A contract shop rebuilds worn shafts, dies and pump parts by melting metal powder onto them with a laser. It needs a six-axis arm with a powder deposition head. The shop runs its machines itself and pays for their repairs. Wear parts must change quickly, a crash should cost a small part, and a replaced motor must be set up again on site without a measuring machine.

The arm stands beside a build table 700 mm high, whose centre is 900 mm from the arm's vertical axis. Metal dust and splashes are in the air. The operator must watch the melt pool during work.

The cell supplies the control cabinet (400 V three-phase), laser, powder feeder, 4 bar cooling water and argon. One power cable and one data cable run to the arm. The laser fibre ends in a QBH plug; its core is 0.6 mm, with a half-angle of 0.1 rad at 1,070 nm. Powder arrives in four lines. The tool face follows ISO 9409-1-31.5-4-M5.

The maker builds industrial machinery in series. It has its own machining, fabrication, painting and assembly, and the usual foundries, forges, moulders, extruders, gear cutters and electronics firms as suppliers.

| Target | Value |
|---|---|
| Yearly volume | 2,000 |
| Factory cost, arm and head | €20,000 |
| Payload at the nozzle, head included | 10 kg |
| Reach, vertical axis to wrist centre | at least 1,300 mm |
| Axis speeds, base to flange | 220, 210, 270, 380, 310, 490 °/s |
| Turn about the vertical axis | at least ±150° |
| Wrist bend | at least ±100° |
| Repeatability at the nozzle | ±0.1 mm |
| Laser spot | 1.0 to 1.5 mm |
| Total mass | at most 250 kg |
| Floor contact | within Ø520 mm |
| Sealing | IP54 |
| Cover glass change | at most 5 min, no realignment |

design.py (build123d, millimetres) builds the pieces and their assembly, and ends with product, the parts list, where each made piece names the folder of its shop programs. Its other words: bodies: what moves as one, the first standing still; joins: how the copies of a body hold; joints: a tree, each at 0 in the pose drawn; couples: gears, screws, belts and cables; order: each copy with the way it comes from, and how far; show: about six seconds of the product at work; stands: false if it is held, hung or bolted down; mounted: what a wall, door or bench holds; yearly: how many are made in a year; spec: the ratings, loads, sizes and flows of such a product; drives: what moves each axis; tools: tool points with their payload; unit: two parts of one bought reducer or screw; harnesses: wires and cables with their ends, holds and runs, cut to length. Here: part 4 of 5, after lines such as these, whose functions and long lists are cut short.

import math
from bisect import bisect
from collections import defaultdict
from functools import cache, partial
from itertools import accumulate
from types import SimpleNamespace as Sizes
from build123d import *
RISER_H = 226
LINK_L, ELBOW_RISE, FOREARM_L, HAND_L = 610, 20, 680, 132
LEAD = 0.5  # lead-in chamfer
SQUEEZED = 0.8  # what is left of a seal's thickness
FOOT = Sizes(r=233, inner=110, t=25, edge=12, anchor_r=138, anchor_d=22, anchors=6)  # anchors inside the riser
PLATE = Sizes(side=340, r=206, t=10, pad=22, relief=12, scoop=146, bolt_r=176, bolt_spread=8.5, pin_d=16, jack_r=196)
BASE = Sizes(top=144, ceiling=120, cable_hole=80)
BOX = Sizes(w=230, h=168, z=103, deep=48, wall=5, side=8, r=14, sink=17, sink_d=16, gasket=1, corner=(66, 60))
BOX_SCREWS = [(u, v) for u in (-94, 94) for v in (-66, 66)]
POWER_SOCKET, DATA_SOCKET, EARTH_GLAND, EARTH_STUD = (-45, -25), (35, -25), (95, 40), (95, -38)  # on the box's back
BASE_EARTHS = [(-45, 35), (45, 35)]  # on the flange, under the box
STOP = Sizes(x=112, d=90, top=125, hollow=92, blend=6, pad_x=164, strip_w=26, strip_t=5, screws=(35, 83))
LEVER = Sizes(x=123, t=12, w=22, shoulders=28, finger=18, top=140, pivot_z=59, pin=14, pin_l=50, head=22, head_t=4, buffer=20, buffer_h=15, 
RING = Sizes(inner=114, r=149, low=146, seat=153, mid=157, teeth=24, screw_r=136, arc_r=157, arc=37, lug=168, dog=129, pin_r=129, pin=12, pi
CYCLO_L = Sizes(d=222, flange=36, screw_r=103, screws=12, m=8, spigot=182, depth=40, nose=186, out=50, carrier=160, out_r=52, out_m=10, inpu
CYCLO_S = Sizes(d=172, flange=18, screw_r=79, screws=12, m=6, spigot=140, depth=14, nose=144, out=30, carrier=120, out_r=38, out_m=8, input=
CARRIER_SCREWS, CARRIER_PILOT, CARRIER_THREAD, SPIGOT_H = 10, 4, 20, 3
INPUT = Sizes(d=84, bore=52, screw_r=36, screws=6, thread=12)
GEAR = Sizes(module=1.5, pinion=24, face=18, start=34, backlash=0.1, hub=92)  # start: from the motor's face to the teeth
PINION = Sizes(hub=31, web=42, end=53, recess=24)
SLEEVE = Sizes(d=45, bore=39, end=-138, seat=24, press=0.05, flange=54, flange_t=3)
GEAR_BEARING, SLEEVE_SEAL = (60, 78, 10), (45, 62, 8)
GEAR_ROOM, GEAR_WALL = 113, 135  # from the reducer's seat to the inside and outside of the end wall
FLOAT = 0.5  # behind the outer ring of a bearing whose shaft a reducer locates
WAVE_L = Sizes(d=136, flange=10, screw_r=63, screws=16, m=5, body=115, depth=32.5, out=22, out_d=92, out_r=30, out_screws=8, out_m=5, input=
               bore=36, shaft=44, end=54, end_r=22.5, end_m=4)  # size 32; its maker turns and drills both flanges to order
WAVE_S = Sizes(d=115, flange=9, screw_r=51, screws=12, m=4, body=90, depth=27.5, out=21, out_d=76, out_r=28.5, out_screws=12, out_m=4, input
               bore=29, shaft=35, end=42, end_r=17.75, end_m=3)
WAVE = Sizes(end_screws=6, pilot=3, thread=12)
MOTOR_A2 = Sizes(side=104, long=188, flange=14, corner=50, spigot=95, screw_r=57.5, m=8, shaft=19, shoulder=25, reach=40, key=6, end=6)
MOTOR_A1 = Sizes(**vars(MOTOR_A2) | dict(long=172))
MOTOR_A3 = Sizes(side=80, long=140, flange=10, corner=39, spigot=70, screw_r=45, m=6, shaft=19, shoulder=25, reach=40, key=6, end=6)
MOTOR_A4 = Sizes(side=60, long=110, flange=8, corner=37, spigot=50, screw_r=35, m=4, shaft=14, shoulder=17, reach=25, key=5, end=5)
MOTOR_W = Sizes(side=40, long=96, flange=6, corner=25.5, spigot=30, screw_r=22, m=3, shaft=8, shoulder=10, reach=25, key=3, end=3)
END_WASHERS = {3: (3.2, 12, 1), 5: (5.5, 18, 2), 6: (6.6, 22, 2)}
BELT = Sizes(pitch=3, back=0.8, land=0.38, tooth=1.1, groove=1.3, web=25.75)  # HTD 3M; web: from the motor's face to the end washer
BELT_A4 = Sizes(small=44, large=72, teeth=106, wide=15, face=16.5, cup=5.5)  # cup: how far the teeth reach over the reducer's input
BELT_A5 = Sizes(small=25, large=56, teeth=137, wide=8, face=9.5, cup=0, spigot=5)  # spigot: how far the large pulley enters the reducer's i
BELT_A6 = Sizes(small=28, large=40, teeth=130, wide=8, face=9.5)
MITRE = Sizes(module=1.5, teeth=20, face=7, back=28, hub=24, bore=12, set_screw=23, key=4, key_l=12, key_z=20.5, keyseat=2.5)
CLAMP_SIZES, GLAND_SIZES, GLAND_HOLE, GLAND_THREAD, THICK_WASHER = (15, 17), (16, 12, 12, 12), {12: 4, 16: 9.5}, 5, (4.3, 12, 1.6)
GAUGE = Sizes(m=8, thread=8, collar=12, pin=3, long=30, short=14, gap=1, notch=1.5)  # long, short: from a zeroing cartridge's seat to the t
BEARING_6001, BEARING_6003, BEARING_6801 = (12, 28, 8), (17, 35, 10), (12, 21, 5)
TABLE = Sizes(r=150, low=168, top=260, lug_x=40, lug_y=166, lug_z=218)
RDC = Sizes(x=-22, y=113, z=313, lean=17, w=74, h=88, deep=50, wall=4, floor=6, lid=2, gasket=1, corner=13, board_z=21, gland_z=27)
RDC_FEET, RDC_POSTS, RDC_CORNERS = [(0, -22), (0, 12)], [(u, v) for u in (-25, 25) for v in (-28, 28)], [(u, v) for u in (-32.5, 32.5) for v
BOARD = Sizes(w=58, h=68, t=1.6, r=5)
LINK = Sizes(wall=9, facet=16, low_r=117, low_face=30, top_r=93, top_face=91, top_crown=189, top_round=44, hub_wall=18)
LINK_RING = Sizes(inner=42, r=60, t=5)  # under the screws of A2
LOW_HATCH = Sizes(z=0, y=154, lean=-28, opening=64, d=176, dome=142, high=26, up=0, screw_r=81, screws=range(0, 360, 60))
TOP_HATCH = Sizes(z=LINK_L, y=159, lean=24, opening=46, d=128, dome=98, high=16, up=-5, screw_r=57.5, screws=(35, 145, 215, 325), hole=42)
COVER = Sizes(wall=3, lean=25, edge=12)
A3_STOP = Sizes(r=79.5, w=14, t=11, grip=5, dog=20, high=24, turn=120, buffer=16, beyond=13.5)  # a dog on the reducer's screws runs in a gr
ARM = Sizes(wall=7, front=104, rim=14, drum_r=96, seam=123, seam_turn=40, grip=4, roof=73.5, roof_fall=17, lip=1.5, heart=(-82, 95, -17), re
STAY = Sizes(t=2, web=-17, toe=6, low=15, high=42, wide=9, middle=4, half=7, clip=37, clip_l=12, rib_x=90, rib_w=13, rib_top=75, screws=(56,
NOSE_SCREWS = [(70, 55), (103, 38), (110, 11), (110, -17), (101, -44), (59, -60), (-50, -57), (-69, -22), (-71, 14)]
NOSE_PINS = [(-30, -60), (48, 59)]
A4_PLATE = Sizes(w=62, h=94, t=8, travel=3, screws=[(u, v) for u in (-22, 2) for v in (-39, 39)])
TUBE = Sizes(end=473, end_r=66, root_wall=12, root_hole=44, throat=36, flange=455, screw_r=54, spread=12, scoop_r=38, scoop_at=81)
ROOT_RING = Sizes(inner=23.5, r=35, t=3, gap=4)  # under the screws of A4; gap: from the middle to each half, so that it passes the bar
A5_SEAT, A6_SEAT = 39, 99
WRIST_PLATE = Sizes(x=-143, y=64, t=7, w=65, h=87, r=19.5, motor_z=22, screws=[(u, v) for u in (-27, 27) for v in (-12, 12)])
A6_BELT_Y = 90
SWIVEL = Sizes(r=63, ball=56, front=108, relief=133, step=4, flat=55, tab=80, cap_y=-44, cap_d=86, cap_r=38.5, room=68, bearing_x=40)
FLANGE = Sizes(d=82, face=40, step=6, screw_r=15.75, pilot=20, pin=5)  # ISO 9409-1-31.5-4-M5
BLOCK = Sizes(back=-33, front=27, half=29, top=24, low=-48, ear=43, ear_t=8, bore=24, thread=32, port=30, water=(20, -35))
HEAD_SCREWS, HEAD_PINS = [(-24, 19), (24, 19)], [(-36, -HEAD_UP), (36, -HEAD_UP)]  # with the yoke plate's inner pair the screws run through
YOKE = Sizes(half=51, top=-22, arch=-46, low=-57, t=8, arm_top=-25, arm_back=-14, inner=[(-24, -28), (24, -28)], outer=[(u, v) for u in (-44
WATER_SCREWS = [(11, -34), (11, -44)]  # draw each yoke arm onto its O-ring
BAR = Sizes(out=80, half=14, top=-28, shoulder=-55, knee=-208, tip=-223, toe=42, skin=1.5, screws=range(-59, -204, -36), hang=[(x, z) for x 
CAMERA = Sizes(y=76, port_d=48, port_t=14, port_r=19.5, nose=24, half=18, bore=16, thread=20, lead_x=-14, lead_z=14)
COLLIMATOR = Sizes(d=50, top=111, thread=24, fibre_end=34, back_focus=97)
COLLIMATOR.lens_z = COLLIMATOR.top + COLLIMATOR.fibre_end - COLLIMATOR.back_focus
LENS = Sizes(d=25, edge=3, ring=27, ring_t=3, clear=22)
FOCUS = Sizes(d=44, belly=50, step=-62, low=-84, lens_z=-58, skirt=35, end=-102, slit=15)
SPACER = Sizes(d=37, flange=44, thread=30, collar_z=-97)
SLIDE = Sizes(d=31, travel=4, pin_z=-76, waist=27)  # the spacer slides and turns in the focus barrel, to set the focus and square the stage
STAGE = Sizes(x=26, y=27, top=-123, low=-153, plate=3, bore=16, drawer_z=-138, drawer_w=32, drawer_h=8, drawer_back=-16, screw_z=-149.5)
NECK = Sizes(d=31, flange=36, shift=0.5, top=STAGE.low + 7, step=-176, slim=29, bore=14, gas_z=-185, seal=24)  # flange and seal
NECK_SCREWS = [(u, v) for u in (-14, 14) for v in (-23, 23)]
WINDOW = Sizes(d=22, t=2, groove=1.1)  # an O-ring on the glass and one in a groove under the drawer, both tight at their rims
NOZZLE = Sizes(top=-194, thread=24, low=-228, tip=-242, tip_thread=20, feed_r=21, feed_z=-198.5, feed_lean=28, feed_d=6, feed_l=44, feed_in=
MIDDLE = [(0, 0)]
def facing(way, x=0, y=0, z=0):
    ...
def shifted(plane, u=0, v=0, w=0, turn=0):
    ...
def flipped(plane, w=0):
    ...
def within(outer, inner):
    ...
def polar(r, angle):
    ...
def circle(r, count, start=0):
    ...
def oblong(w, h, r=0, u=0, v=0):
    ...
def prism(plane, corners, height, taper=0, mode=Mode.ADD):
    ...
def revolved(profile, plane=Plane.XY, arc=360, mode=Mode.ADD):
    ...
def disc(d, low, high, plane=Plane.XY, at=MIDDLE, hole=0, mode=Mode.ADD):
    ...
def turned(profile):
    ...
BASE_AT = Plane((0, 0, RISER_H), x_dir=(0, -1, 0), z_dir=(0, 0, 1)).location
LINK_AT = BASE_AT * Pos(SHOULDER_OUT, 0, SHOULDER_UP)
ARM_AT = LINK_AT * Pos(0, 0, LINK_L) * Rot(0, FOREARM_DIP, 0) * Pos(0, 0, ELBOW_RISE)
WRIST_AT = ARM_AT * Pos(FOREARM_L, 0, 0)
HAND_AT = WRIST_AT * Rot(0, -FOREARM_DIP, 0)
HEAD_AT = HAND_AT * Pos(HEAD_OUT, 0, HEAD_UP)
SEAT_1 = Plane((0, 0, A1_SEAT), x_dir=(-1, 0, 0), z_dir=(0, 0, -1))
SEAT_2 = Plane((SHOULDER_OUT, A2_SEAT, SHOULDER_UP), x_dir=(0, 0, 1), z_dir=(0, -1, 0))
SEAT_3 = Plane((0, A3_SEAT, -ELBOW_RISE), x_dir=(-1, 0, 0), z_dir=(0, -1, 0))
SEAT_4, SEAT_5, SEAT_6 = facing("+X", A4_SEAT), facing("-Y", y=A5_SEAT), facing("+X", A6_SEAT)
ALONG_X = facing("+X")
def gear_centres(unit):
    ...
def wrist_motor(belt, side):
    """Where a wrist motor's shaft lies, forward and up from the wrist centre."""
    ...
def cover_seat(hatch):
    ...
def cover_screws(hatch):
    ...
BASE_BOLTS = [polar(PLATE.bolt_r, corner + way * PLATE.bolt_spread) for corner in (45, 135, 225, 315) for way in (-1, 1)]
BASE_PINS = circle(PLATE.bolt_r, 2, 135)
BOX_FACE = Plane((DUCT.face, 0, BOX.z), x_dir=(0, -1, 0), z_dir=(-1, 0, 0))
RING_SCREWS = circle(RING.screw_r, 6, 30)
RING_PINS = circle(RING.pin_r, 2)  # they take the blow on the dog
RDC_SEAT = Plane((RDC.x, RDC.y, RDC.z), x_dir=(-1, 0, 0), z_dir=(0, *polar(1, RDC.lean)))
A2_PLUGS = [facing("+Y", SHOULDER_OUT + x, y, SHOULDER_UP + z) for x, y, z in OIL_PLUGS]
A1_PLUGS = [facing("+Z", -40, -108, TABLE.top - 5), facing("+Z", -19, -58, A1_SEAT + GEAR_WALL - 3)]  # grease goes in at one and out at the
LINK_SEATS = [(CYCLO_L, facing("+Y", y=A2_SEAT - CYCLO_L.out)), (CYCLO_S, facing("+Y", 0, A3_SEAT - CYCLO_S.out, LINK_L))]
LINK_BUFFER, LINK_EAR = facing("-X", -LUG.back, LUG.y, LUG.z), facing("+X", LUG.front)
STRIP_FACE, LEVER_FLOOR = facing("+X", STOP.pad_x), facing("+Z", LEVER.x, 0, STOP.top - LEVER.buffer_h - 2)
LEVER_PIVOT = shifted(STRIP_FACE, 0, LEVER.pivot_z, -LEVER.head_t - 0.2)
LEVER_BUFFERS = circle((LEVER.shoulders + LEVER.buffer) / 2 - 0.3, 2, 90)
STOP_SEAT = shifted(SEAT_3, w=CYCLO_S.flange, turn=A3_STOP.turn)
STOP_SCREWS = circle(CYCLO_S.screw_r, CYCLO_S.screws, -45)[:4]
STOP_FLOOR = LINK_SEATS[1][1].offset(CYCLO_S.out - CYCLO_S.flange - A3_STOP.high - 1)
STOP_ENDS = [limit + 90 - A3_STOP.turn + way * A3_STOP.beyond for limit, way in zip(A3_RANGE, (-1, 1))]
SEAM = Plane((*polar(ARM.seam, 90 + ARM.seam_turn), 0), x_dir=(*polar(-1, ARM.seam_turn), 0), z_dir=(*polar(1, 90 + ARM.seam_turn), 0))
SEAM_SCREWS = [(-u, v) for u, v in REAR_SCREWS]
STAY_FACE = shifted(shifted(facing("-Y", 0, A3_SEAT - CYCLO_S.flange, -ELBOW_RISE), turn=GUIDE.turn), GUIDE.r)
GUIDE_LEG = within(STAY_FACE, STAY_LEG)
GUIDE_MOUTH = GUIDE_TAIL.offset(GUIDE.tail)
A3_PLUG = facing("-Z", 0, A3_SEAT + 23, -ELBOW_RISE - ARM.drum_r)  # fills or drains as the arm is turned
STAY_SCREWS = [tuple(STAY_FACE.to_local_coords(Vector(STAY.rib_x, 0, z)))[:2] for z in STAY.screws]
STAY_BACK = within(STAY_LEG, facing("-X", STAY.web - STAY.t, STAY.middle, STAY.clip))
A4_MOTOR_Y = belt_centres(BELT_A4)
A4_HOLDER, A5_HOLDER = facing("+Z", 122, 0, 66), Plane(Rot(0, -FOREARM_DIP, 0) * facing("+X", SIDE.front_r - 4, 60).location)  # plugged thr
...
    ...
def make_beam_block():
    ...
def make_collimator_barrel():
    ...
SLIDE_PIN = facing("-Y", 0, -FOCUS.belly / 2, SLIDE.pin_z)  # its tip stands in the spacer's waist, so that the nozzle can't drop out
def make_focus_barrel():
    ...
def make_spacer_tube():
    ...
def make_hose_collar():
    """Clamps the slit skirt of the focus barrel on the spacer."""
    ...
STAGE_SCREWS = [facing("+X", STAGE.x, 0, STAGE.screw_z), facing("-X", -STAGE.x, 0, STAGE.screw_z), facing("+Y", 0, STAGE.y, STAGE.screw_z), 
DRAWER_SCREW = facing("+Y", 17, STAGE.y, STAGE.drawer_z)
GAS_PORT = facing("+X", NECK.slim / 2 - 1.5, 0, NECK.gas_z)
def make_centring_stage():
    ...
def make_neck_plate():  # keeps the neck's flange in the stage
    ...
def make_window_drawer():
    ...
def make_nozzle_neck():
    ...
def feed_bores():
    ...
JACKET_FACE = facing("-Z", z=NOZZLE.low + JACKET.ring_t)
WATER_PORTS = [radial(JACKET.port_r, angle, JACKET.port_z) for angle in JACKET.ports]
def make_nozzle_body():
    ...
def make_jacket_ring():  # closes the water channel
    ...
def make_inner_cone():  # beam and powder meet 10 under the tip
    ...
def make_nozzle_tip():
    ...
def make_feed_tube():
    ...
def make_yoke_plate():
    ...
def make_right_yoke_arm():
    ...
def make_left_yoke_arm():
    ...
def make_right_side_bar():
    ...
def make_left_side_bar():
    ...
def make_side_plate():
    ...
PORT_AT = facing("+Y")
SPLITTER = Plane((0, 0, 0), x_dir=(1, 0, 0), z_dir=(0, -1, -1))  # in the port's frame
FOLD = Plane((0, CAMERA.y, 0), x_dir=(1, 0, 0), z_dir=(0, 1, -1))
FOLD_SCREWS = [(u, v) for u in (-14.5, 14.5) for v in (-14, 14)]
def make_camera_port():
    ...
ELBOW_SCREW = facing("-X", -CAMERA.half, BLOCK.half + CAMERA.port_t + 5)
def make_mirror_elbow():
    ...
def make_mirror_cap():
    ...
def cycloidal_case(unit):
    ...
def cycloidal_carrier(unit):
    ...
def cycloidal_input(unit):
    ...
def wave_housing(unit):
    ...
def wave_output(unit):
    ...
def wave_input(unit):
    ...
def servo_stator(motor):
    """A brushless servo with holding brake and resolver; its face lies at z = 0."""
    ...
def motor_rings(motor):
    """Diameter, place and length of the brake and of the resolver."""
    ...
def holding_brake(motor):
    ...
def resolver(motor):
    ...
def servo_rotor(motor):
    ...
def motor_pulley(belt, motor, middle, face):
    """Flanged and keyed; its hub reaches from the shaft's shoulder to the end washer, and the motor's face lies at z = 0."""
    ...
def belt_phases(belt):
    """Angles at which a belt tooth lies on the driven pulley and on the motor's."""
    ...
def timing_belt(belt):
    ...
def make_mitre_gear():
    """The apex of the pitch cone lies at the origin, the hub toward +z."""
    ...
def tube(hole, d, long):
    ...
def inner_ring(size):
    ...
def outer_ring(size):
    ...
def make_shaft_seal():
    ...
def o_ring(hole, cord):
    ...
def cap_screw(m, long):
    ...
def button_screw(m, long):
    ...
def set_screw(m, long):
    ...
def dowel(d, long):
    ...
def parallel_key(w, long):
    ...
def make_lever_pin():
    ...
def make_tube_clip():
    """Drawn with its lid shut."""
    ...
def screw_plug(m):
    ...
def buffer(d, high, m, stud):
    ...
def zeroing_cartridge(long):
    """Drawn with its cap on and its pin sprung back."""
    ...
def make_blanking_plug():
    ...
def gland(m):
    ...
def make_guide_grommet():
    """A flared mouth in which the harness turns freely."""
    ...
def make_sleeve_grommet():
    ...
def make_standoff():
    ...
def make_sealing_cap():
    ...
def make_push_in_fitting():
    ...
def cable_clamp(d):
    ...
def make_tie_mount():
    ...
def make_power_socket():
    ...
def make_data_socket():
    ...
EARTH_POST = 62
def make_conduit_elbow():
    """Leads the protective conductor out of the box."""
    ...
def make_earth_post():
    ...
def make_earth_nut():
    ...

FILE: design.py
def lens(focal):
    """Plano-convex fused silica; the flat side lies at z = 0."""
    r, bulge = LENS.clear / 2, (LENS.clear / 2) ** 2 / (0.9 * focal)
    with BuildPart() as glass:
        with BuildSketch(Plane.XZ):
            with BuildLine():
                Polyline((0, LENS.edge + bulge), (0, 0), (LENS.d / 2, 0), (LENS.d / 2, LENS.edge), (r, LENS.edge))
                RadiusArc((r, LENS.edge), (0, LENS.edge + bulge), -0.45 * focal)
            make_face()
        revolve(axis=Axis.Z)
    return glass.part


def make_lens_ring():
    with BuildPart() as ring:
        revolved([(LENS.clear / 2 + 0.5, 0), (LENS.d / 2, 0), (LENS.d / 2, 3), (LENS.ring / 2, 3), (LENS.ring / 2, 3 + LENS.ring_t), (LENS.clear / 2 + 0.5, 3 + LENS.ring_t)])
    return ring.part


def flat_glass(w, h, r, thick):
    with BuildPart() as glass:
        prism(Plane.XY, oblong(w, h, r), thick)
    return glass.part


def make_fibre_socket():
    with BuildPart() as socket:
        turned([(9, -9), (COLLIMATOR.thread / 2, -9, LEAD), (COLLIMATOR.thread / 2, 0), (14, 0), (14, 15), (15.5, 16), (15.5, 59, 1), (6, 59), (6, 30), (9, 30)])
    return socket.part


def make_fibre_plug():
    with BuildPart() as plug:
        turned([(0, COLLIMATOR.fibre_end), (6, COLLIMATOR.fibre_end), (6, 59), (12.5, 59), (12.5, 70, 1), (11, 70), (11, 78, 2), (7.5, 78), (7.5, 151, 1), (4.5, 151), (4.5, 159, LEAD), (0, 159)])
    return plug.part


def make_video_lens():
    with BuildPart() as barrel:
        turned([(0, -3), (7, -3), (7, -3.5), (CAMERA.thread / 2, -3.5, LEAD), (CAMERA.thread / 2, 0), (16, 0), (16, 18), (17.5, 18, LEAD), (17.5, 42, LEAD), (16, 42), (16, 44), (17, 44, LEAD), (17, 59, 1.5),
                (11, 59), (11, 78), (10, 78), (10, 90), (8.5, 90), (8.5, 94), (0, 94)])
    return barrel.part


def make_camera():
    with BuildPart() as camera:
        prism(Plane.XY, oblong(22, 22, 2), 32)
        disc(17, 0, 5, mode=Mode.SUBTRACT)
        disc(6, 32, 37, at=[(4, -7)])  # button
        prism(Plane.XY.offset(CAMERA.lead_z), oblong(8, 7, 1, CAMERA.lead_x), 10)  # outlet of the lead
    return camera.part


# ================================================================ places, bodies and order of assembly
# Screws are set with threadlocker, and covers without a gasket on liquid sealant; gear cases and mitre gears are packed with grease
# The screws M10x40 of the link and M5x25 of the forearm are class 12.9, tightened to 38 and 9 kN
PLACES, BODIES = defaultdict(list), defaultdict(list, frame=[])


def spot(frame, plane=Plane.XY, *local):
    """A point of the plane, in the product's frame."""
    return [round(c, 3) for c in (frame * plane.location * Pos(*local or (0, 0, 0))).position]


def way(frame, plane, axis="z_dir"):
    return [round(c, 6) for c in getattr(Plane(frame * plane.location), axis)]


def fit(frame, body, name, plane=Plane.XY, at=MIDDLE, come=None, travel=80):
    """Stands copies of a piece on a plane and gives their step; they come down onto it, or onto the plane `come`."""
    names = []
    for u, v in at:
        PLACES[name].append(frame * shifted(plane, u, v).location)
        names.append(f"{name}-{len(PLACES[name])}")
    BODIES[body] += names
    return {"put": names, "from": way(frame, come or plane), "travel": travel}


def screws(on, m, long, plane, at=MIDDLE, kind="Screw"):
    return on(f"{kind} M{m}x{long}", plane, at, travel=long + 1)


def by_way(step, frame, *moves):
    """The same step for what has no straight way in; the moves lead from its place outward."""
    return {"put": step["put"], "path": [spot(Rot(*frame.orientation), Plane.XY, *move) for move in moves]}


def together(*steps):
    return steps[0] | {"put": [name for step in steps for name in step["put"]]}


def group(name, steps, frame, come, travel):
    return {"group": name, "steps": [{"put": steps[0]["put"]}, *steps[1:]]}, {"put": ["@" + name], "from": way(frame, come), "travel": travel}


on_frame, on_column, on_link, on_arm = partial(fit, BASE_AT, "frame"), partial(fit, BASE_AT, "column"), partial(fit, LINK_AT, "link"), partial(fit, ARM_AT, "arm")
on_tube, on_wrist, on_hand = partial(fit, ARM_AT, "forearm"), partial(fit, WRIST_AT, "forearm"), partial(fit, HAND_AT, "hand")
on_flange, on_head = partial(fit, HAND_AT, "flange"), partial(fit, HEAD_AT, "flange")
on_cross, on_a6_input = partial(fit, HAND_AT, "cross shaft"), partial(fit, HAND_AT, "A6 input")
UP, DOWN, RIGHT, LEFT, BACK = facing("+Z"), facing("-Z"), facing("+Y"), facing("-Y"), facing("-X")


def bearing(number, on_outer, on_inner, plane, come=None, travel=80):
    return together(on_outer(f"Outer ring {number}", plane, come=come, travel=travel), on_inner(f"Inner ring {number}", plane))


def servo(name, motor, on_stator, on_rotor, face, shaft):
    (_, brake, _), (_, sensor, _) = motor_rings(motor)
    return together(on_stator(f"{name} motor", face, come=flipped(face)), on_rotor(f"{name} rotor", shaft),
                    on_stator(f"{name} brake", face.offset(brake)), on_stator(f"{name} resolver", face.offset(sensor)))


def end_screw(on_rotor, motor, hub):
    return on_rotor(f"End washer {motor.end}", hub, travel=15), screws(on_rotor, motor.end, {3: 8, 5: 10, 6: 16}[motor.end], hub.offset(END_WASHERS[motor.end][2]))


def clamp(on, d, seat):
    return on(f"Cable clamp {d}", seat, travel=8), screws(on, 5, 10, seat.offset(1.6))


def tie_mount(on, seat):
    return on("Tie mount", seat, travel=8), screws(on, 5, 10, seat.offset(1.6))


def main_reducer(axis, size, unit, frame, seat, on_case, on_carrier, carrier_seat):
    on_input, grip = partial(fit, frame, f"{axis} input"), gear_grip(unit)
    steps = [together(on_case(f"{size} reducer case", seat), on_carrier(f"{size} reducer carrier", carrier_seat), on_input(f"{size} reducer input", seat)),
             on_case(f"O-ring {unit.spigot + 3}x2", seat.offset(0.8), come=flipped(seat)),
             on_input("Centre gear" if unit is CYCLO_L else "Elbow gear", seat, come=flipped(seat)),
             screws(on_input, 6, 60 if unit is CYCLO_L else 16, flipped(seat, -unit.input - grip), circle(INPUT.screw_r, INPUT.screws))]
    if unit is CYCLO_L:  # the bearing is pressed onto the gear on the bench, and slides into the column
        steps += [bearing(6812, on_case, on_input, seat.offset(-GEAR_ROOM - GEAR_BEARING[2]), flipped(seat)), on_carrier("Cable sleeve", carrier_seat, travel=200),
                  on_carrier("Sleeve grommet", carrier_seat.offset(unit.out + SLEEVE.flange_t), travel=12)]
        after = [screws(on_case, unit.m, 50, seat.offset(unit.flange), circle(unit.screw_r, unit.screws, 15)), on_carrier("Sleeve grommet", flipped(carrier_seat, SLEEVE.end), travel=12)]
    else:
        steps += [on_carrier("Sealing cap", carrier_seat.offset(unit.out - 9))]
        after = [on_case("A3 stop block", STOP_SEAT), screws(on_case, unit.m, 35, STOP_SEAT.offset(A3_STOP.grip), STOP_SCREWS),
                 screws(on_case, unit.m, 30, STOP_SEAT, circle(unit.screw_r, unit.screws, -45)[len(STOP_SCREWS):])]
    return *group(f"{axis} reducer", steps, frame, seat, 200), *after


def motor_place(seat, unit):
    return shifted(seat, gear_centres(unit), 0, -unit.motor)


def main_motor(axis, motor, unit, frame, seat, on_case):
    face, on_rotor = motor_place(seat, unit), partial(fit, frame, f"{axis} rotor")
    shaft = shifted(face, turn=180 / GEAR.pinion)
    steps = [servo(axis, motor, on_case, on_rotor, face, shaft), on_rotor("Pinion", shaft), *end_screw(on_rotor, motor, shaft.offset(PINION.web))]
    ring = on_case(f"O-ring {motor.spigot - 5}x2", face.offset(SPIGOT_H + SQUEEZED), come=flipped(face))
    return ring, *group(f"{axis} motor", steps, frame, flipped(face), 200), screws(on_case, motor.m, 3 * motor.m + 2 if motor.m == 6 else 25, flipped(face, -motor.flange), circle(motor.screw_r, 4, 45))


def sleeve_seal(seat):
    return on_column("Shaft seal", seat.offset(-GEAR_ROOM - GEAR_BEARING[2] - 1 - SLEEVE_SEAL[2]), travel=200)


def belt_plane(plane, toward):
    """The plane of a belt, with its u axis turned from the driven pulley toward the motor."""
    u, v, _ = plane.to_local_coords(toward.origin)
    return shifted(plane, turn=math.degrees(math.atan2(v, u)))


def belt_motor(name, motor, belt, middle, face, on_stator, on_rotor):
    shaft = Plane(face.origin, x_dir=shifted(middle, turn=belt_phases(belt)[1]).x_dir, z_dir=face.z_dir)
    return (servo(name, motor, on_stator, on_rotor, face, shaft), screws(on_stator, motor.m, 2 * motor.m + 2, face.offset(4), circle(motor.screw_r, 4, 45)),
            on_rotor(f"Motor pulley {belt.small}", shaft, travel=30), *end_screw(on_rotor, motor, shaft.offset(BELT.web)))


def wave_reducer(size, on_housing, seat, on_output, on_input, input_seat):
    return together(on_housing(f"Wave housing {size}", seat), on_output(f"Wave output {size}", seat), on_input(f"Wave generator {size}", input_seat))


def wave_screws(on, unit, seat):
    return screws(on, unit.m, 4 * unit.m, seat.offset(unit.flange), circle(unit.screw_r, unit.screws, 180 / unit.screws))


def belted_reducer(axis, size, unit, frame, seat, middle, belt, on_housing, on_output, *in_pulley):
    on_input, end = partial(fit, frame, f"{axis} input"), shifted(middle, w=belt.cup - belt.face / 2, turn=belt_phases(belt)[0])
    pulley = on_input(f"{axis} pulley", end)
    return (wave_reducer(size, on_housing, seat, on_output, on_input, flipped(end, -unit.input)), wave_screws(on_housing, unit, seat),
            *(group(f"{axis} pulley", [pulley, *in_pulley], frame, end, 40) if in_pulley else [pulley]), screws(on_input, unit.end_m, 10, end.offset(pulley_grip(unit)), circle(unit.end_r, WAVE.end_screws)))


A4_FACE = shifted(facing("+X", ARM.front - A4_PLATE.t, A4_MOTOR_Y), turn=90)
A5_FACE, A6_FACE = (facing("+Y", x, WRIST_PLATE.y, z) for x, z in (wrist_motor(BELT_A5, -1), wrist_motor(BELT_A6, 1)))
A4_BELT = belt_plane(flipped(SEAT_4, BELT_A4.cup - WAVE_L.input - BELT_A4.face / 2), A4_FACE)
A5_BELT = belt_plane(flipped(SEAT_5, -WAVE_S.input - BELT_A5.face / 2), A5_FACE)
A6_BELT = belt_plane(RIGHT.offset(A6_BELT_Y), A6_FACE)
CROSS_AT = shifted(Plane(HAND_AT.inverse() * WRIST_AT * A6_BELT.location), w=-A6_BELT_Y, turn=belt_phases(BELT_A6)[0])
NECK_AT = shifted(UP, turn=225)
BOX_SEAT = BOX_FACE.offset(SQUEEZED * BOX.gasket)
BOX_BACK = BOX_SEAT.offset(BOX.deep)
EARTH_FACE = flipped(shifted(BOX_BACK, *on_box(EARTH_STUD)), -BOX.wall)


def riser_steps():
    return [{"put": on_frame("Riser foot", UP.offset(-RISER_H))["put"]}, on_frame("Riser shell", UP.offset(FOOT.t - RISER_H)), on_frame("Riser top"), on_frame("Dowel 16x36", UP.offset(-PLATE.pin_d), BASE_PINS)]


def pedestal_steps():
    base = [on_frame("Base"), on_frame("Lever collar", LEVER_FLOOR.offset(-LEVER.collar - 1)), on_frame("A1 buffer", LEVER_FLOOR, LEVER_BUFFERS), on_frame("Stop lever", ALONG_X.offset(LEVER.x - LEVER.t / 2), come=UP, travel=110), on_frame("Lever pin", LEVER_PIVOT),
            on_frame("Stop strip", STRIP_FACE), screws(on_frame, 8, 16, STRIP_FACE.offset(STOP.strip_t), [(0, z) for z in STOP.screws], "Button screw")]
    turntable = [on_column("Column"), sleeve_seal(SEAT_1), *main_reducer("A1", "Large", CYCLO_L, BASE_AT, SEAT_1, on_column, on_frame, SEAT_1),
                 on_column("Dowel 12x30", facing("-Z", z=TABLE.low + RING.pin_in), RING_PINS), on_column("Stop ring", come=DOWN), screws(on_column, 6, 25, facing("-Z", z=RING.seat), RING_SCREWS),
                 on_column("Zeroing cartridge", A1_GAUGE, travel=35),
                 *group("base", base, BASE_AT, DOWN, 80),
                 screws(on_frame, 10, 35, facing("-Z", z=BASE.ceiling), circle(CYCLO_L.out_r, CARRIER_SCREWS)), *tie_mount(on_frame, CLAMP_BASE),
                 on_frame("Earth screw", BOX_FACE.offset(1), BASE_EARTHS, travel=11)]
    return [*group("turntable", turntable, BASE_AT, UP, 60),
            *(by_way(screws(on_frame, 12, 30, UP.offset(PLATE.t), BASE_BOLTS[2 * k:2 * k + 2]), BASE_AT, (0, 0, 45), (*polar(120, 45 + 90 * k), 0)) for k in range(4))]


def column_steps():
    return [sleeve_seal(SEAT_2), *main_reducer("A2", "Large", CYCLO_L, BASE_AT, SEAT_2, on_column, on_link, flipped(LINK_SEATS[0][1], CYCLO_L.out)),
            *(on_column("Oil plug", face) for face in (*A2_PLUGS, *A1_PLUGS)),
            *group("resolver box", [on_column("Resolver box", RDC_SEAT), *(on_column(f"Gland M{m}", within(RDC_SEAT, face), travel=8) for face, m in zip(RDC_GLANDS, GLAND_SIZES))], BASE_AT, RDC_SEAT, 80),
            screws(on_column, 5, 14, RDC_SEAT.offset(RDC.floor), RDC_FEET),
            on_column("Standoff", RDC_SEAT.offset(RDC.floor), RDC_POSTS), on_column("Resolver board", RDC_SEAT.offset(RDC.board_z)),
            screws(on_column, 3, 6, RDC_SEAT.offset(RDC.board_z + BOARD.t), RDC_POSTS, "Button screw"),
            *main_motor("A1", MOTOR_A1, CYCLO_L, BASE_AT, SEAT_1, on_column), *main_motor("A2", MOTOR_A2, CYCLO_L, BASE_AT, SEAT_2, on_column)]


def link_steps():
    return [on_link("Link arm", come=LEFT), on_link("Link ring", flipped(LINK_SEATS[0][1], -LINK.hub_wall), travel=200),
            screws(on_link, 10, 40, flipped(LINK_SEATS[0][1], -LINK.hub_wall - LINK_RING.t), circle(CYCLO_L.out_r, CARRIER_SCREWS)),
            on_link("A2 buffer", LINK_BUFFER), on_link("Stop ear", LINK_EAR), on_link("A3 buffer", STOP_FLOOR, [polar(A3_STOP.r, end) for end in STOP_ENDS]),
            on_link("Zeroing cartridge", A2_GAUGE, travel=35), on_link("Short zeroing cartridge", A3_GAUGE, travel=20), on_link("Earth screw", EARTH_LINK.offset(1), travel=11)]

def arm_steps():
    plate = shifted(A4_FACE, turn=-90)
    motor = [on_arm("A4 motor plate", plate), *belt_motor("A4", MOTOR_A4, BELT_A4, A4_BELT, A4_FACE, on_arm, partial(fit, ARM_AT, "A4 rotor"))]
    nose = [on_arm("A4 housing"), on_arm("Blanking plug", A4_HOLDER), *belted_reducer("A4", 32, WAVE_L, ARM_AT, SEAT_4, A4_BELT, BELT_A4, on_arm, on_tube),
            *group("A4 motor", motor, ARM_AT, BACK, 60), on_arm("A4 belt", A4_BELT) | {"in_place": "threaded"}, screws(on_arm, 4, 16, flipped(plate), A4_PLATE.screws)]  # belts are slipped on slack
    elbow = [on_arm("Elbow housing"), on_arm("Taper plug", A3_PLUG.offset(-10)), *main_reducer("A3", "Small", CYCLO_S, ARM_AT, SEAT_3, on_arm, on_link, flipped(LINK_SEATS[1][1], CYCLO_S.out)),
             *(by_way(step, ARM_AT, (0, 25, 0), (0, 0, -25), (170, 0, 0)) for step in tie_mount(on_arm, CLAMP_ARM)),
             *main_motor("A3", MOTOR_A3, CYCLO_S, ARM_AT, SEAT_3, on_arm), on_arm("Dowel 6x16", ALONG_X.offset(ARM.front - 8), NOSE_PINS),
             *group("A4 drive", nose, ARM_AT, ALONG_X, 160), screws(on_arm, 5, 20, ALONG_X.offset(ARM.front + 10), NOSE_SCREWS)]
    guide = [on_arm("Cable guide"), on_arm("Guide grommet", GUIDE_MOUTH, travel=15), on_arm("Tube clip", GUIDE_LEG.offset(STAY.clip), come=flipped(GUIDE_LEG)),
             on_arm("Guide stay", STAY_FACE, come=within(STAY_FACE, STAY_BACK), travel=40), screws(on_arm, 4, 6, within(STAY_FACE, STAY_BACK), kind="Button screw")]
    return [*group("elbow", elbow, ARM_AT, RIGHT, 60), screws(on_link, 8, 35, flipped(LINK_SEATS[1][1], -LINK.hub_wall), circle(CYCLO_S.out_r, CARRIER_SCREWS)),
            *group("cable guide", guide, ARM_AT, GUIDE_LEG, 160), screws(on_arm, 4, 12, STAY_FACE.offset(STAY.t), STAY_SCREWS),
            on_tube("Forearm sleeve", SEAT_4.offset(WAVE_L.out)), on_tube("Forearm", come=ALONG_X), on_tube("Zeroing cartridge", A4_GAUGE, travel=35),
            *(on_tube("Forearm half ring", shifted(SEAT_4.offset(WAVE_L.out + TUBE.root_wall), turn=180 / WAVE_L.out_screws + half), travel=300) for half in (0, 180)),
            screws(on_tube, 5, 25, SEAT_4.offset(WAVE_L.out + TUBE.root_wall + ROOT_RING.t), circle(WAVE_L.out_r, WAVE_L.out_screws))]


def harness_steps():
    """The harness is threaded with every hatch open; then its clamps and the elbow's hatch are closed."""
    seats = [shifted(cover_seat(TOP_HATCH), turn=turn) for turn in (0, 180)]
    halves = [by_way(on_link("Elbow cover", seat), LINK_AT, tuple(seat.x_dir * 20), tuple(seats[0].y_dir * 180)) for seat in seats]
    return [*clamp(on_column, 17, CLAMP_TOWER), *clamp(on_column, 15, CLAMP_DRUM), *clamp(on_link, 15, CLAMP_LINK), *halves, hatch_screws(TOP_HATCH)]


def hatch_screws(hatch):
    return screws(on_link, 4, 12, cover_seat(hatch).offset(COVER.wall), cover_screws(hatch))


def mitre_steps(on, place, come):
    """The key carries the torque; the set screw over it keeps the gear against its shoulder."""
    floor = MITRE.bore / 2 - MITRE.keyseat
    return (on("Mitre key", within(place, facing("+X", floor, 0, MITRE.key_z)), travel=4), on("Mitre gear", place, come=come, travel=140),
            screws(on, 4, 5, within(place, facing("+X", floor + MITRE.key + 5, 0, MITRE.set_screw)), kind="Set screw"))


def scooped_screws(k):
    """Three screws are laid into their scoop from the side."""
    return by_way(screws(on_tube, 6, 30, facing("-X", TUBE.flange), WRIST_SCREWS[3 * k:3 * k + 3]), ARM_AT, (-31, 0, 0), (0, *polar(40, -45 - 90 * k)))


def wrist_steps():
    plate = facing("+Y", WRIST_PLATE.x, WRIST_PLATE.y)
    cross_gear = flipped(CROSS_AT)
    a6_at = shifted(ALONG_X, turn=math.degrees(math.atan2(cross_gear.x_dir.Z, cross_gear.x_dir.X)) * -1 + 180 / MITRE.teeth)
    motors = [on_wrist("Wrist motor plate", plate), *belt_motor("Wrist", MOTOR_W, BELT_A5, A5_BELT, A5_FACE, on_wrist, partial(fit, WRIST_AT, "A5 rotor")),
              *belt_motor("Wrist", MOTOR_W, BELT_A6, A6_BELT, A6_FACE, on_wrist, partial(fit, WRIST_AT, "A6 rotor"))]
    body = [on_wrist("Wrist body"), on_wrist("Dowel 6x16", facing("-X", WRIST_BACK + 8), circle(TUBE.screw_r, 2, 90)), on_wrist("Blanking plug", A5_HOLDER),
            *belted_reducer("A5", 25, WAVE_S, WRIST_AT, SEAT_5, A5_BELT, BELT_A5, on_wrist, on_hand,
                            bearing(6801, partial(fit, HAND_AT, "A5 input"), on_cross, RIGHT.offset(A5_SEAT + WAVE_S.input))),
            on_hand("Swivel housing", come=LEFT, travel=140), screws(on_hand, 4, 20, SEAT_5.offset(WAVE_S.out + 10), SWIVEL_SCREWS), on_hand("Short zeroing cartridge", A5_GAUGE, travel=40)]
    a6 = [wave_reducer(25, on_hand, SEAT_6, on_flange, on_a6_input, a6_at.offset(A6_SEAT)), on_a6_input("A6 shaft", a6_at, come=BACK),
          screws(on_a6_input, 3, 10, flipped(a6_at, A6_SEAT - WAVE_S.input - 6), circle(WAVE_S.end_r, WAVE.end_screws)),
          bearing(6003, on_hand, on_a6_input, ALONG_X.offset(SWIVEL.bearing_x + FLOAT), BACK), *mitre_steps(on_a6_input, a6_at, BACK)]
    keeper, washer = RIGHT.offset(CROSS.low + BEARING_6001[2]), RIGHT.offset(CROSS.end + 1)
    cross = [on_cross("Cross shaft", CROSS_AT), bearing(6001, on_hand, on_cross, RIGHT.offset(CROSS.low), LEFT), on_hand("Bearing cap", CAP_FACE),
             on_hand("Thick washer", keeper, KEEPERS), screws(on_hand, 4, 10, keeper.offset(THICK_WASHER[2]), KEEPERS), *mitre_steps(on_cross, cross_gear, RIGHT)]
    wrist = [*body, *group("A6 reducer", a6, HAND_AT, ALONG_X, 140), wave_screws(on_hand, WAVE_S, SEAT_6), *group("cross shaft", cross, HAND_AT, LEFT, 160),
             screws(on_hand, 3, 10, CAP_FACE.offset(3), circle(SWIVEL.cap_r, 4, 45)),
             on_cross("Parallel key", within(CROSS_AT, facing("+X", CROSS.d / 2 - 1.81, 0, (CROSS.step + CROSS.end) / 2)), travel=3), on_cross("A6 pulley", CROSS_AT),
             on_cross("Thick washer", washer), screws(on_cross, 4, 10, washer.offset(THICK_WASHER[2])),
             *group("wrist motors", motors, WRIST_AT, RIGHT, 140), screws(on_wrist, 4, 12, plate.offset(WRIST_PLATE.t - 2), WRIST_PLATE.screws),
             on_wrist("A5 belt", A5_BELT) | {"in_place": "threaded"}, on_wrist("A6 belt", A6_BELT) | {"in_place": "threaded"},
             on_wrist("Wrist gasket", SIDE_FACE), on_wrist("Wrist cover", come=RIGHT), screws(on_wrist, 4, 12, SIDE_FACE.offset(5), SIDE_SCREWS), on_wrist("Belt plug", BELT_PORT),
             on_flange("Tool flange", ALONG_X.offset(HAND_L)), screws(on_flange, 4, 16, SEAT_6.offset(WAVE_S.out + 6), circle(WAVE_S.out_r, WAVE_S.out_screws))]
    return [*group("wrist", wrist, ARM_AT, ALONG_X, 60), *(scooped_screws(k) for k in range(4))]


def cover_steps():
    lid = RDC_SEAT.offset(RDC.deep + SQUEEZED * RDC.gasket)
    box = [on_frame("Connection box", BOX_SEAT), on_frame("Vent plug", within(BOX_SEAT, BOX_VENT)), on_frame("Power socket", BOX_BACK, [on_box(POWER_SOCKET)]),
           screws(on_frame, 4, 10, BOX_BACK.offset(4), [p[:2] for p in oblong(83, 32, 0, *on_box(POWER_SOCKET))]), on_frame("Data socket", BOX_BACK, [on_box(DATA_SOCKET)]),
           on_frame("Earth post", BOX_BACK, [on_box(EARTH_STUD)]), on_frame("Earth nut", EARTH_FACE.offset(2)),
           screws(on_frame, 8, 12, BOX_BACK.offset(EARTH_POST), [on_box(EARTH_STUD)], "Button screw"), on_frame("Conduit elbow", BOX_BACK, [on_box(EARTH_GLAND)])]
    return [on_frame("Box gasket", BOX_FACE), *group("connection box", box, BASE_AT, BOX_FACE, 60), screws(on_frame, 6, 40, BOX_BACK.offset(-BOX.sink), BOX_SCREWS),
            on_link("Shoulder cover", cover_seat(LOW_HATCH)), hatch_screws(LOW_HATCH), on_arm("Rear cover", SEAM, travel=120), screws(on_arm, 5, 12, SEAM.offset(ARM.grip), SEAM_SCREWS),
            on_column("Resolver gasket", RDC_SEAT.offset(RDC.deep)), on_column("Resolver lid", lid), screws(on_column, 3, 8, lid.offset(RDC.lid), RDC_CORNERS, "Button screw")]


def side_steps(name, side):
    out = RIGHT if side > 0 else LEFT
    plate = Plane((BAR.half - BAR.skin * (side > 0), 0, 0), x_dir=(0, side, 0), z_dir=(side, 0, 0))
    arm = [on_head(f"{name} yoke arm"), on_head("O-ring 6x1.5", shifted(out, BLOCK.water[0], -side * BLOCK.water[1], BLOCK.half + 0.6), come=flipped(out)),
           on_head("Push-in fitting", facing("-Z", BLOCK.water[0], side * YOKE.water_y, YOKE.low))]
    return (*group(f"{name.lower()} yoke arm", arm, HEAD_AT, out, 40), screws(on_head, 4, 25, out.offset(YOKE.half - 4.5), [(x, -side * z) for x, z in WATER_SCREWS]),
            on_head(f"{name} side bar", come=out), screws(on_head, 4, 30, out.offset(YOKE.half + 22), [(x, -side * z) for x, z in BAR.hang]),
            on_head("Side plate", plate, come=ALONG_X), screws(on_head, 3, 6, ALONG_X.offset(BAR.half), [(side * (BAR.out - 3.5), z) for z in BAR.screws], "Button screw"))


def head_steps():
    """The head is built and aligned on the bench, and goes onto its two dowels as a closed unit."""
    flange, top, eye = ALONG_X.offset(HAND_L), UP.offset(COLLIMATOR.top), facing("+Z", 0, CAMERA.y, CAMERA.half)
    under = facing("-Z", z=STAGE.low)
    collimator = [on_head("Collimator barrel"), on_head("Collimating lens", facing("-Z", z=COLLIMATOR.lens_z)), on_head("Lens ring", facing("-Z", z=COLLIMATOR.lens_z - LENS.edge)),
                  together(on_head("Fibre socket", top), on_head("Fibre plug", top))]
    focus = [on_head("Focus barrel"), on_head("Focusing lens", UP.offset(FOCUS.lens_z)), on_head("Lens ring", UP.offset(FOCUS.lens_z + LENS.edge))]
    drawer = [on_head("Window drawer", UP.offset(STAGE.drawer_z)), on_head("Cover glass", UP.offset(STAGE.drawer_z + STAGE.drawer_h / 2 - WINDOW.t - WINDOW.groove)),
              *(on_head("O-ring 19.5x1.5", facing(side, z=STAGE.drawer_z).offset(STAGE.drawer_h / 2 - 0.5)) for side in ("+Z", "-Z"))]
    nozzle = [on_head("Nozzle body"), on_head("Jacket ring", JACKET_FACE), *(on_head("Feed tube", bore.offset(-NOZZLE.feed_in)) for bore in feed_bores()), on_head("Inner cone"),
              on_head("Nozzle tip", come=DOWN), *(on_head("Push-in fitting", port) for port in WATER_PORTS)]
    stage = [on_head("Centring stage"), on_head("Spacer tube"), *group("drawer", drawer, HEAD_AT, ALONG_X, 60), screws(on_head, 4, 14, DRAWER_SCREW.offset(STAGE.drawer_w / 2 + 14 - STAGE.y)),
             *group("neck", [on_head("Nozzle neck", NECK_AT), on_head(f"O-ring {NECK.seal}x1.5", UP.offset(NECK.top - 0.5))], HEAD_AT, DOWN, 30),
             on_head("Neck plate", under), screws(on_head, 3, 8, under.offset(STAGE.plate), NECK_SCREWS),
             *(screws(on_head, 4, 10, face.offset(NECK.flange / 2 + 10 - face.origin.dot(face.z_dir))) for face in STAGE_SCREWS),
             *group("nozzle", nozzle, HEAD_AT, DOWN, 30), on_head("Push-in fitting", within(NECK_AT, GAS_PORT))]
    port = [on_head("Camera port", PORT_AT), on_head("Dichroic mirror", within(PORT_AT, SPLITTER))]
    cap = [on_head("Mirror cap", FOLD), on_head("Fold mirror", FOLD, come=flipped(FOLD))]
    camera = [on_head("Mirror elbow"), *group("mirror cap", cap, HEAD_AT, FOLD, 30), screws(on_head, 3, 8, FOLD.offset(4), FOLD_SCREWS), on_head("Video lens", eye), on_head("Camera", eye.offset(90))]
    head = [on_head("Beam block"), *group("camera port", port, HEAD_AT, RIGHT, 60), screws(on_head, 3, 16, RIGHT.offset(BLOCK.half + CAMERA.port_t - 4), circle(CAMERA.port_r, 2)),
            *group("collimator", collimator, HEAD_AT, UP, 30), *group("focus barrel", focus, HEAD_AT, DOWN, 30), on_head("Hose collar", UP.offset(SPACER.collar_z), come=DOWN),
            *group("stage", stage, HEAD_AT, DOWN, 60), screws(on_head, 4, 20, SLIDE_PIN.offset((SLIDE.waist - FOCUS.belly) / 2 + 20), kind="Set screw"),
            screws(on_head, 3, 12, facing("+Y", FOCUS.skirt / 2 + 7.5, 6, SPACER.collar_z)), *side_steps("Right", 1), *side_steps("Left", -1),
            on_head("Yoke plate", ALONG_X.offset(BLOCK.front)), screws(on_head, 3, 10, ALONG_X.offset(BLOCK.front + 4), YOKE.outer),
            *group("camera", camera, HEAD_AT, RIGHT, 40), screws(on_head, 4, 6, ELBOW_SCREW, kind="Set screw")]
    return [on_flange("Dowel 5x14", flange.offset(-6), [(0, FLANGE.screw_r)]), on_flange("Centring pin", flange), on_flange("Adapter plate", flange),
            screws(on_flange, 5, 12, flange.offset(3.5), circle(FLANGE.screw_r, 4, 45)), on_head("Dowel 4x12", ALONG_X.offset(BLOCK.back - 6), HEAD_PINS),
            *group("head", head, HEAD_AT, ALONG_X, 30), screws(on_head, 4, 60, ALONG_X.offset(BLOCK.front - 8), HEAD_SCREWS), screws(on_head, 4, 70, ALONG_X.offset(BLOCK.front + 3), YOKE.inner)]


ORDER = [*riser_steps(), *pedestal_steps(), *column_steps(), *link_steps(), *arm_steps(), *harness_steps(), *wrist_steps(), *cover_steps(), *head_steps()]


def copies(name, piece):
    return [place * piece for place in PLACES[name]]


if __name__ == "__main__":
    assembly = Compound(children=[
        *copies("Riser foot", make_riser_foot()),  # Riser foot
        *copies("Riser shell", make_riser_shell()),  # Riser shell
        *copies("Riser top", make_riser_top()),  # Riser top
        *copies("Column", make_column()),  # Column
        *copies("Shaft seal", make_shaft_seal()),  # Shaft seal
        *copies("Outer ring 6812", outer_ring(GEAR_BEARING)),  # Outer ring 6812
        *copies("Inner ring 6812", inner_ring(GEAR_BEARING)),  # Inner ring 6812
        *copies("Large reducer case", cycloidal_case(CYCLO_L)),  # Large reducer case
        *copies("Large reducer carrier", cycloidal_carrier(CYCLO_L)),  # Large reducer carrier
        *copies("Large reducer input", cycloidal_input(CYCLO_L)),  # Large reducer input
        *copies("O-ring 185x2", o_ring(185, 2)),  # O-ring 185x2
        *copies("Centre gear", make_centre_gear()),  # Centre gear
        *copies("Cable sleeve", make_cable_sleeve()),  # Cable sleeve
        *copies("Sleeve grommet", make_sleeve_grommet()),  # Sleeve grommet
        *copies("Stop ring", make_stop_ring()),  # Stop ring
        *copies("Zeroing cartridge", zeroing_cartridge(GAUGE.long)),  # Zeroing cartridge
        *copies("Short zeroing cartridge", zeroing_cartridge(GAUGE.short)),  # Short zeroing cartridge
        *copies("Base", make_base()),  # Base
        *copies("Lever collar", make_lever_collar()),  # Lever collar
        *copies("A1 buffer", buffer(LEVER.buffer, LEVER.buffer_h, 6, 8)),  # A1 buffer
        *copies("Stop lever", make_stop_lever()),  # Stop lever
        *copies("Lever pin", make_lever_pin()),  # Lever pin
        *copies("Stop strip", make_stop_strip()),  # Stop strip
        *copies("Tie mount", make_tie_mount()),  # Tie mount
        *copies("Cable clamp 17", cable_clamp(17)),  # Cable clamp 17
        *copies("Oil plug", screw_plug(12)),  # Oil plug
        *copies("Cable clamp 15", cable_clamp(15)),  # Cable clamp 15
        *copies("Resolver box", make_resolver_box()),  # Resolver box
        *copies("Gland M16", gland(16)),  # Gland M16
        *copies("Gland M12", gland(12)),  # Gland M12
        *copies("Standoff", make_standoff()),  # Standoff
        *copies("Resolver board", make_resolver_board()),  # Resolver board
        *copies("A1 motor", servo_stator(MOTOR_A1)),  # A1 motor
        *copies("A1 rotor", servo_rotor(MOTOR_A1)),  # A1 rotor
        *copies("A1 brake", holding_brake(MOTOR_A1)),  # A1 brake
        *copies("A1 resolver", resolver(MOTOR_A1)),  # A1 resolver
        *copies("Pinion", make_pinion()),  # Pinion
        *copies("End washer 3", tube(*END_WASHERS[3])),  # End washer 3
        *copies("End washer 5", tube(*END_WASHERS[5])),  # End washer 5
        *copies("End washer 6", tube(*END_WASHERS[6])),  # End washer 6
        *copies("O-ring 90x2", o_ring(90, 2)),  # O-ring 90x2
        *copies("A2 motor", servo_stator(MOTOR_A2)),  # A2 motor
        *copies("A2 rotor", servo_rotor(MOTOR_A2)),  # A2 rotor
        *copies("A2 brake", holding_brake(MOTOR_A2)),  # A2 brake
        *copies("A2 resolver", resolver(MOTOR_A2)),  # A2 resolver
        *copies("Link arm", make_link_arm()),  # Link arm
        *copies("Link ring", make_link_ring()),  # Link ring
        *copies("A2 buffer", buffer(30, 15, 8, 10)),  # A2 buffer
        *copies("Stop ear", make_stop_ear()),  # Stop ear
        *copies("A3 buffer", buffer(A3_STOP.buffer, 12, 4, 6)),  # A3 buffer
        *copies("Earth screw", cap_screw(5, 10)),  # Earth screw
        *copies("A4 motor plate", make_a4_motor_plate()),  # A4 motor plate
        *copies("A4 motor", servo_stator(MOTOR_A4)),  # A4 motor
        *copies("A4 rotor", servo_rotor(MOTOR_A4)),  # A4 rotor
        *copies("A4 brake", holding_brake(MOTOR_A4)),  # A4 brake
        *copies("A4 resolver", resolver(MOTOR_A4)),  # A4 resolver
        *copies("Motor pulley 44", motor_pulley(BELT_A4, MOTOR_A4, A4_BELT, A4_FACE)),  # Motor pulley 44
        *copies("A4 housing", make_a4_housing()),  # A4 housing
        *copies("Blanking plug", make_blanking_plug()),  # Blanking plug
        *copies("A4 pulley", make_a4_pulley()),  # A4 pulley
        *copies("Wave housing 32", wave_housing(WAVE_L)),  # Wave housing 32
        *copies("Wave output 32", wave_output(WAVE_L)),  # Wave output 32
        *copies("Wave generator 32", wave_input(WAVE_L)),  # Wave generator 32
        *copies("A4 belt", timing_belt(BELT_A4)),  # A4 belt
        *copies("Elbow housing", make_elbow_housing()),  # Elbow housing
        *copies("Taper plug", set_screw(10, 8)),  # Taper plug
        *copies("Small reducer case", cycloidal_case(CYCLO_S)),  # Small reducer case
        *copies("Small reducer carrier", cycloidal_carrier(CYCLO_S)),  # Small reducer carrier
        *copies("Small reducer input", cycloidal_input(CYCLO_S)),  # Small reducer input
        *copies("O-ring 143x2", o_ring(143, 2)),  # O-ring 143x2
        *copies("Elbow gear", make_elbow_gear()),  # Elbow gear
        *copies("Sealing cap", make_sealing_cap()),  # Sealing cap
        *copies("A3 stop block", make_a3_stop_block()),  # A3 stop block
        *copies("A3 motor", servo_stator(MOTOR_A3)),  # A3 motor
        *copies("A3 rotor", servo_rotor(MOTOR_A3)),  # A3 rotor
        *copies("A3 brake", holding_brake(MOTOR_A3)),  # A3 brake
        *copies("A3 resolver", resolver(MOTOR_A3)),  # A3 resolver
        *copies("O-ring 65x2", o_ring(65, 2)),  # O-ring 65x2
        *copies("Cable guide", make_cable_guide()),  # Cable guide
        *copies("Guide grommet", make_guide_grommet()),  # Guide grommet
        *copies("Guide stay", make_guide_stay()),  # Guide stay
        *copies("Tube clip", make_tube_clip()),  # Tube clip
        *copies("Elbow cover", make_elbow_cover()),  # Elbow cover
        *copies("Forearm sleeve", make_forearm_sleeve()),  # Forearm sleeve
        *copies("Forearm", make_forearm()),  # Forearm
        *copies("Forearm half ring", make_forearm_half_ring()),  # Forearm half ring
        *copies("Wrist motor plate", make_wrist_motor_plate()),  # Wrist motor plate
        *copies("Wrist motor", servo_stator(MOTOR_W)),  # Wrist motor
        *copies("Wrist rotor", servo_rotor(MOTOR_W)),  # Wrist rotor
        *copies("Wrist brake", holding_brake(MOTOR_W)),  # Wrist brake
        *copies("Wrist resolver", resolver(MOTOR_W)),  # Wrist resolver
        *copies("Motor pulley 25", motor_pulley(BELT_A5, MOTOR_W, A5_BELT, A5_FACE)),  # Motor pulley 25
        *copies("Motor pulley 28", motor_pulley(BELT_A6, MOTOR_W, A6_BELT, A6_FACE)),  # Motor pulley 28
        *copies("Wrist body", make_wrist_body()),  # Wrist body
        *copies("Outer ring 6801", outer_ring(BEARING_6801)),  # Outer ring 6801
        *copies("Inner ring 6801", inner_ring(BEARING_6801)),  # Inner ring 6801
        *copies("A5 pulley", make_a5_pulley()),  # A5 pulley
        *copies("Wave housing 25", wave_housing(WAVE_S)),  # Wave housing 25
        *copies("Wave output 25", wave_output(WAVE_S)),  # Wave output 25
        *copies("Wave generator 25", wave_input(WAVE_S)),  # Wave generator 25
        *copies("Swivel housing", make_swivel_housing()),  # Swivel housing
        *copies("A6 shaft", make_a6_shaft()),  # A6 shaft
        *copies("Outer ring 6003", outer_ring(BEARING_6003)),  # Outer ring 6003
        *copies("Inner ring 6003", inner_ring(BEARING_6003)),  # Inner ring 6003
        *copies("Mitre gear", make_mitre_gear()),  # Mitre gear
        *copies("Cross shaft", make_cross_shaft()),  # Cross shaft
        *copies("Outer ring 6001", outer_ring(BEARING_6001)),  # Outer ring 6001
        *copies("Inner ring 6001", inner_ring(BEARING_6001)),  # Inner ring 6001
        *copies("Bearing cap", make_bearing_cap()),  # Bearing cap
        *copies("Thick washer", tube(*THICK_WASHER)),  # Thick washer
        *copies("Parallel key", parallel_key(CROSS.key, CROSS.key_l)),  # Parallel key
        *copies("Mitre key", parallel_key(MITRE.key, MITRE.key_l)),  # Mitre key
        *copies("A6 pulley", make_a6_pulley()),  # A6 pulley
        *copies("A5 belt", timing_belt(BELT_A5)),  # A5 belt
        *copies("A6 belt", timing_belt(BELT_A6)),  # A6 belt
        *copies("Wrist gasket", make_wrist_gasket()),  # Wrist gasket
        *copies("Wrist cover", make_wrist_cover()),  # Wrist cover
        *copies("Belt plug", screw_plug(8)),  # Belt plug
        *copies("Tool flange", make_tool_flange()),  # Tool flange
        *copies("Connection box", make_connection_box()),  # Connection box
        *copies("Vent plug", screw_plug(8)),  # Vent plug
        *copies("Box gasket", make_box_gasket()),  # Box gasket
        *copies("Power socket", make_power_socket()),  # Power socket
        *copies("Data socket", make_data_socket()),  # Data socket
        *copies("Earth post", make_earth_post()),  # Earth post
        *copies("Earth nut", make_earth_nut()),  # Earth nut
        *copies("Conduit elbow", make_conduit_elbow()),  # Conduit elbow
        *copies("Shoulder cover", make_shoulder_cover()),  # Shoulder cover
        *copies("Rear cover", make_rear_cover()),  # Rear cover
        *copies("Resolver gasket", make_resolver_gasket()),  # Resolver gasket
        *copies("Resolver lid", make_resolver_lid()),  # Resolver lid
        *copies("Collimator barrel", make_collimator_barrel()),  # Collimator barrel
        *copies("Collimating lens", lens(100)),  # Collimating lens
        *copies("Lens ring", make_lens_ring()),  # Lens ring
        *copies("Fibre socket", make_fibre_socket()),  # Fibre socket
        *copies("Fibre plug", make_fibre_plug()),  # Fibre plug
        *copies("Focus barrel", make_focus_barrel()),  # Focus barrel
        *copies("Focusing lens", lens(200)),  # Focusing lens
        *copies("Spacer tube", make_spacer_tube()),  # Spacer tube
        *copies("Hose collar", make_hose_collar()),  # Hose collar
        *copies("Window drawer", make_window_drawer()),  # Window drawer
        *copies("Cover glass", tube(0, WINDOW.d, WINDOW.t)),  # Cover glass
        *copies("O-ring 19.5x1.5", o_ring(19.5, 1.5)),  # O-ring 19.5x1.5
        *copies("Nozzle body", make_nozzle_body()),  # Nozzle body
        *copies("Jacket ring", make_jacket_ring()),  # Jacket ring
        *copies("Feed tube", make_feed_tube()),  # Feed tube
        *copies("Inner cone", make_inner_cone()),  # Inner cone
        *copies("Nozzle tip", make_nozzle_tip()),  # Nozzle tip
        *copies("Nozzle neck", make_nozzle_neck()),  # Nozzle neck
        *copies("O-ring 24x1.5", o_ring(NECK.seal, 1.5)),  # O-ring 24x1.5
        *copies("Neck plate", make_neck_plate()),  # Neck plate
        *copies("Push-in fitting", make_push_in_fitting()),  # Push-in fitting
        *copies("Camera port", make_camera_port()),  # Camera port
        *copies("Dichroic mirror", flat_glass(27, 34, 13.5, 1.5)),  # Dichroic mirror
        *copies("Mirror cap", make_mirror_cap()),  # Mirror cap
        *copies("Fold mirror", flat_glass(20, 28, 3, 3)),  # Fold mirror
        *copies("Mirror elbow", make_mirror_elbow()),  # Mirror elbow
        *copies("Video lens", make_video_lens()),  # Video lens
        *copies("Camera", make_camera()),  # Camera
        *copies("Centring pin", make_centring_pin()),  # Centring pin
        *copies("Adapter plate", make_adapter_plate()),  # Adapter plate
        *copies("Beam block", make_beam_block()),  # Beam block
        *copies("Centring stage", make_centring_stage()),  # Centring stage
        *copies("Yoke plate", make_yoke_plate()),  # Yoke plate
        *copies("Right yoke arm", make_right_yoke_arm()),  # Right yoke arm
        *copies("O-ring 6x1.5", o_ring(6, 1.5)),  # O-ring 6x1.5
        *copies("Right side bar", make_right_side_bar()),  # Right side bar
        *copies("Side plate", make_side_plate()),  # Side plate
        *copies("Left yoke arm", make_left_yoke_arm()),  # Left yoke arm
        *copies("Left side bar", make_left_side_bar()),  # Left side bar
        *copies("Button screw M3x6", button_screw(3, 6)),  # Button screw M3x6
        *copies("Button screw M3x8", button_screw(3, 8)),  # Button screw M3x8
        *copies("Button screw M4x6", button_screw(4, 6)),  # Button screw M4x6

        *copies("Button screw M8x12", button_screw(8, 12)),  # Button screw M8x12
        *copies("Button screw M8x16", button_screw(8, 16)),  # Button screw M8x16
        *copies("Dowel 4x12", dowel(4, 12)),  # Dowel 4x12
        *copies("Dowel 5x14", dowel(5, 14)),  # Dowel 5x14
        *copies("Dowel 6x16", dowel(6, 16)),  # Dowel 6x16
        *copies("Dowel 12x30", dowel(12, 30)),  # Dowel 12x30
        *copies("Dowel 16x36", dowel(16, 36)),  # Dowel 16x36
        *copies("Screw M3x8", cap_screw(3, 8)),  # Screw M3x8
        *copies("Screw M3x10", cap_screw(3, 10)),  # Screw M3x10
        *copies("Screw M3x12", cap_screw(3, 12)),  # Screw M3x12
        *copies("Screw M3x16", cap_screw(3, 16)),  # Screw M3x16
        *copies("Screw M4x10", cap_screw(4, 10)),  # Screw M4x10
        *copies("Screw M4x12", cap_screw(4, 12)),  # Screw M4x12
        *copies("Screw M4x14", cap_screw(4, 14)),  # Screw M4x14
        *copies("Screw M4x16", cap_screw(4, 16)),  # Screw M4x16
        *copies("Screw M4x20", cap_screw(4, 20)),  # Screw M4x20
        *copies("Screw M4x25", cap_screw(4, 25)),  # Screw M4x25
        *copies("Screw M4x30", cap_screw(4, 30)),  # Screw M4x30
        *copies("Screw M4x60", cap_screw(4, 60)),  # Screw M4x60
        *copies("Screw M4x70", cap_screw(4, 70)),  # Screw M4x70
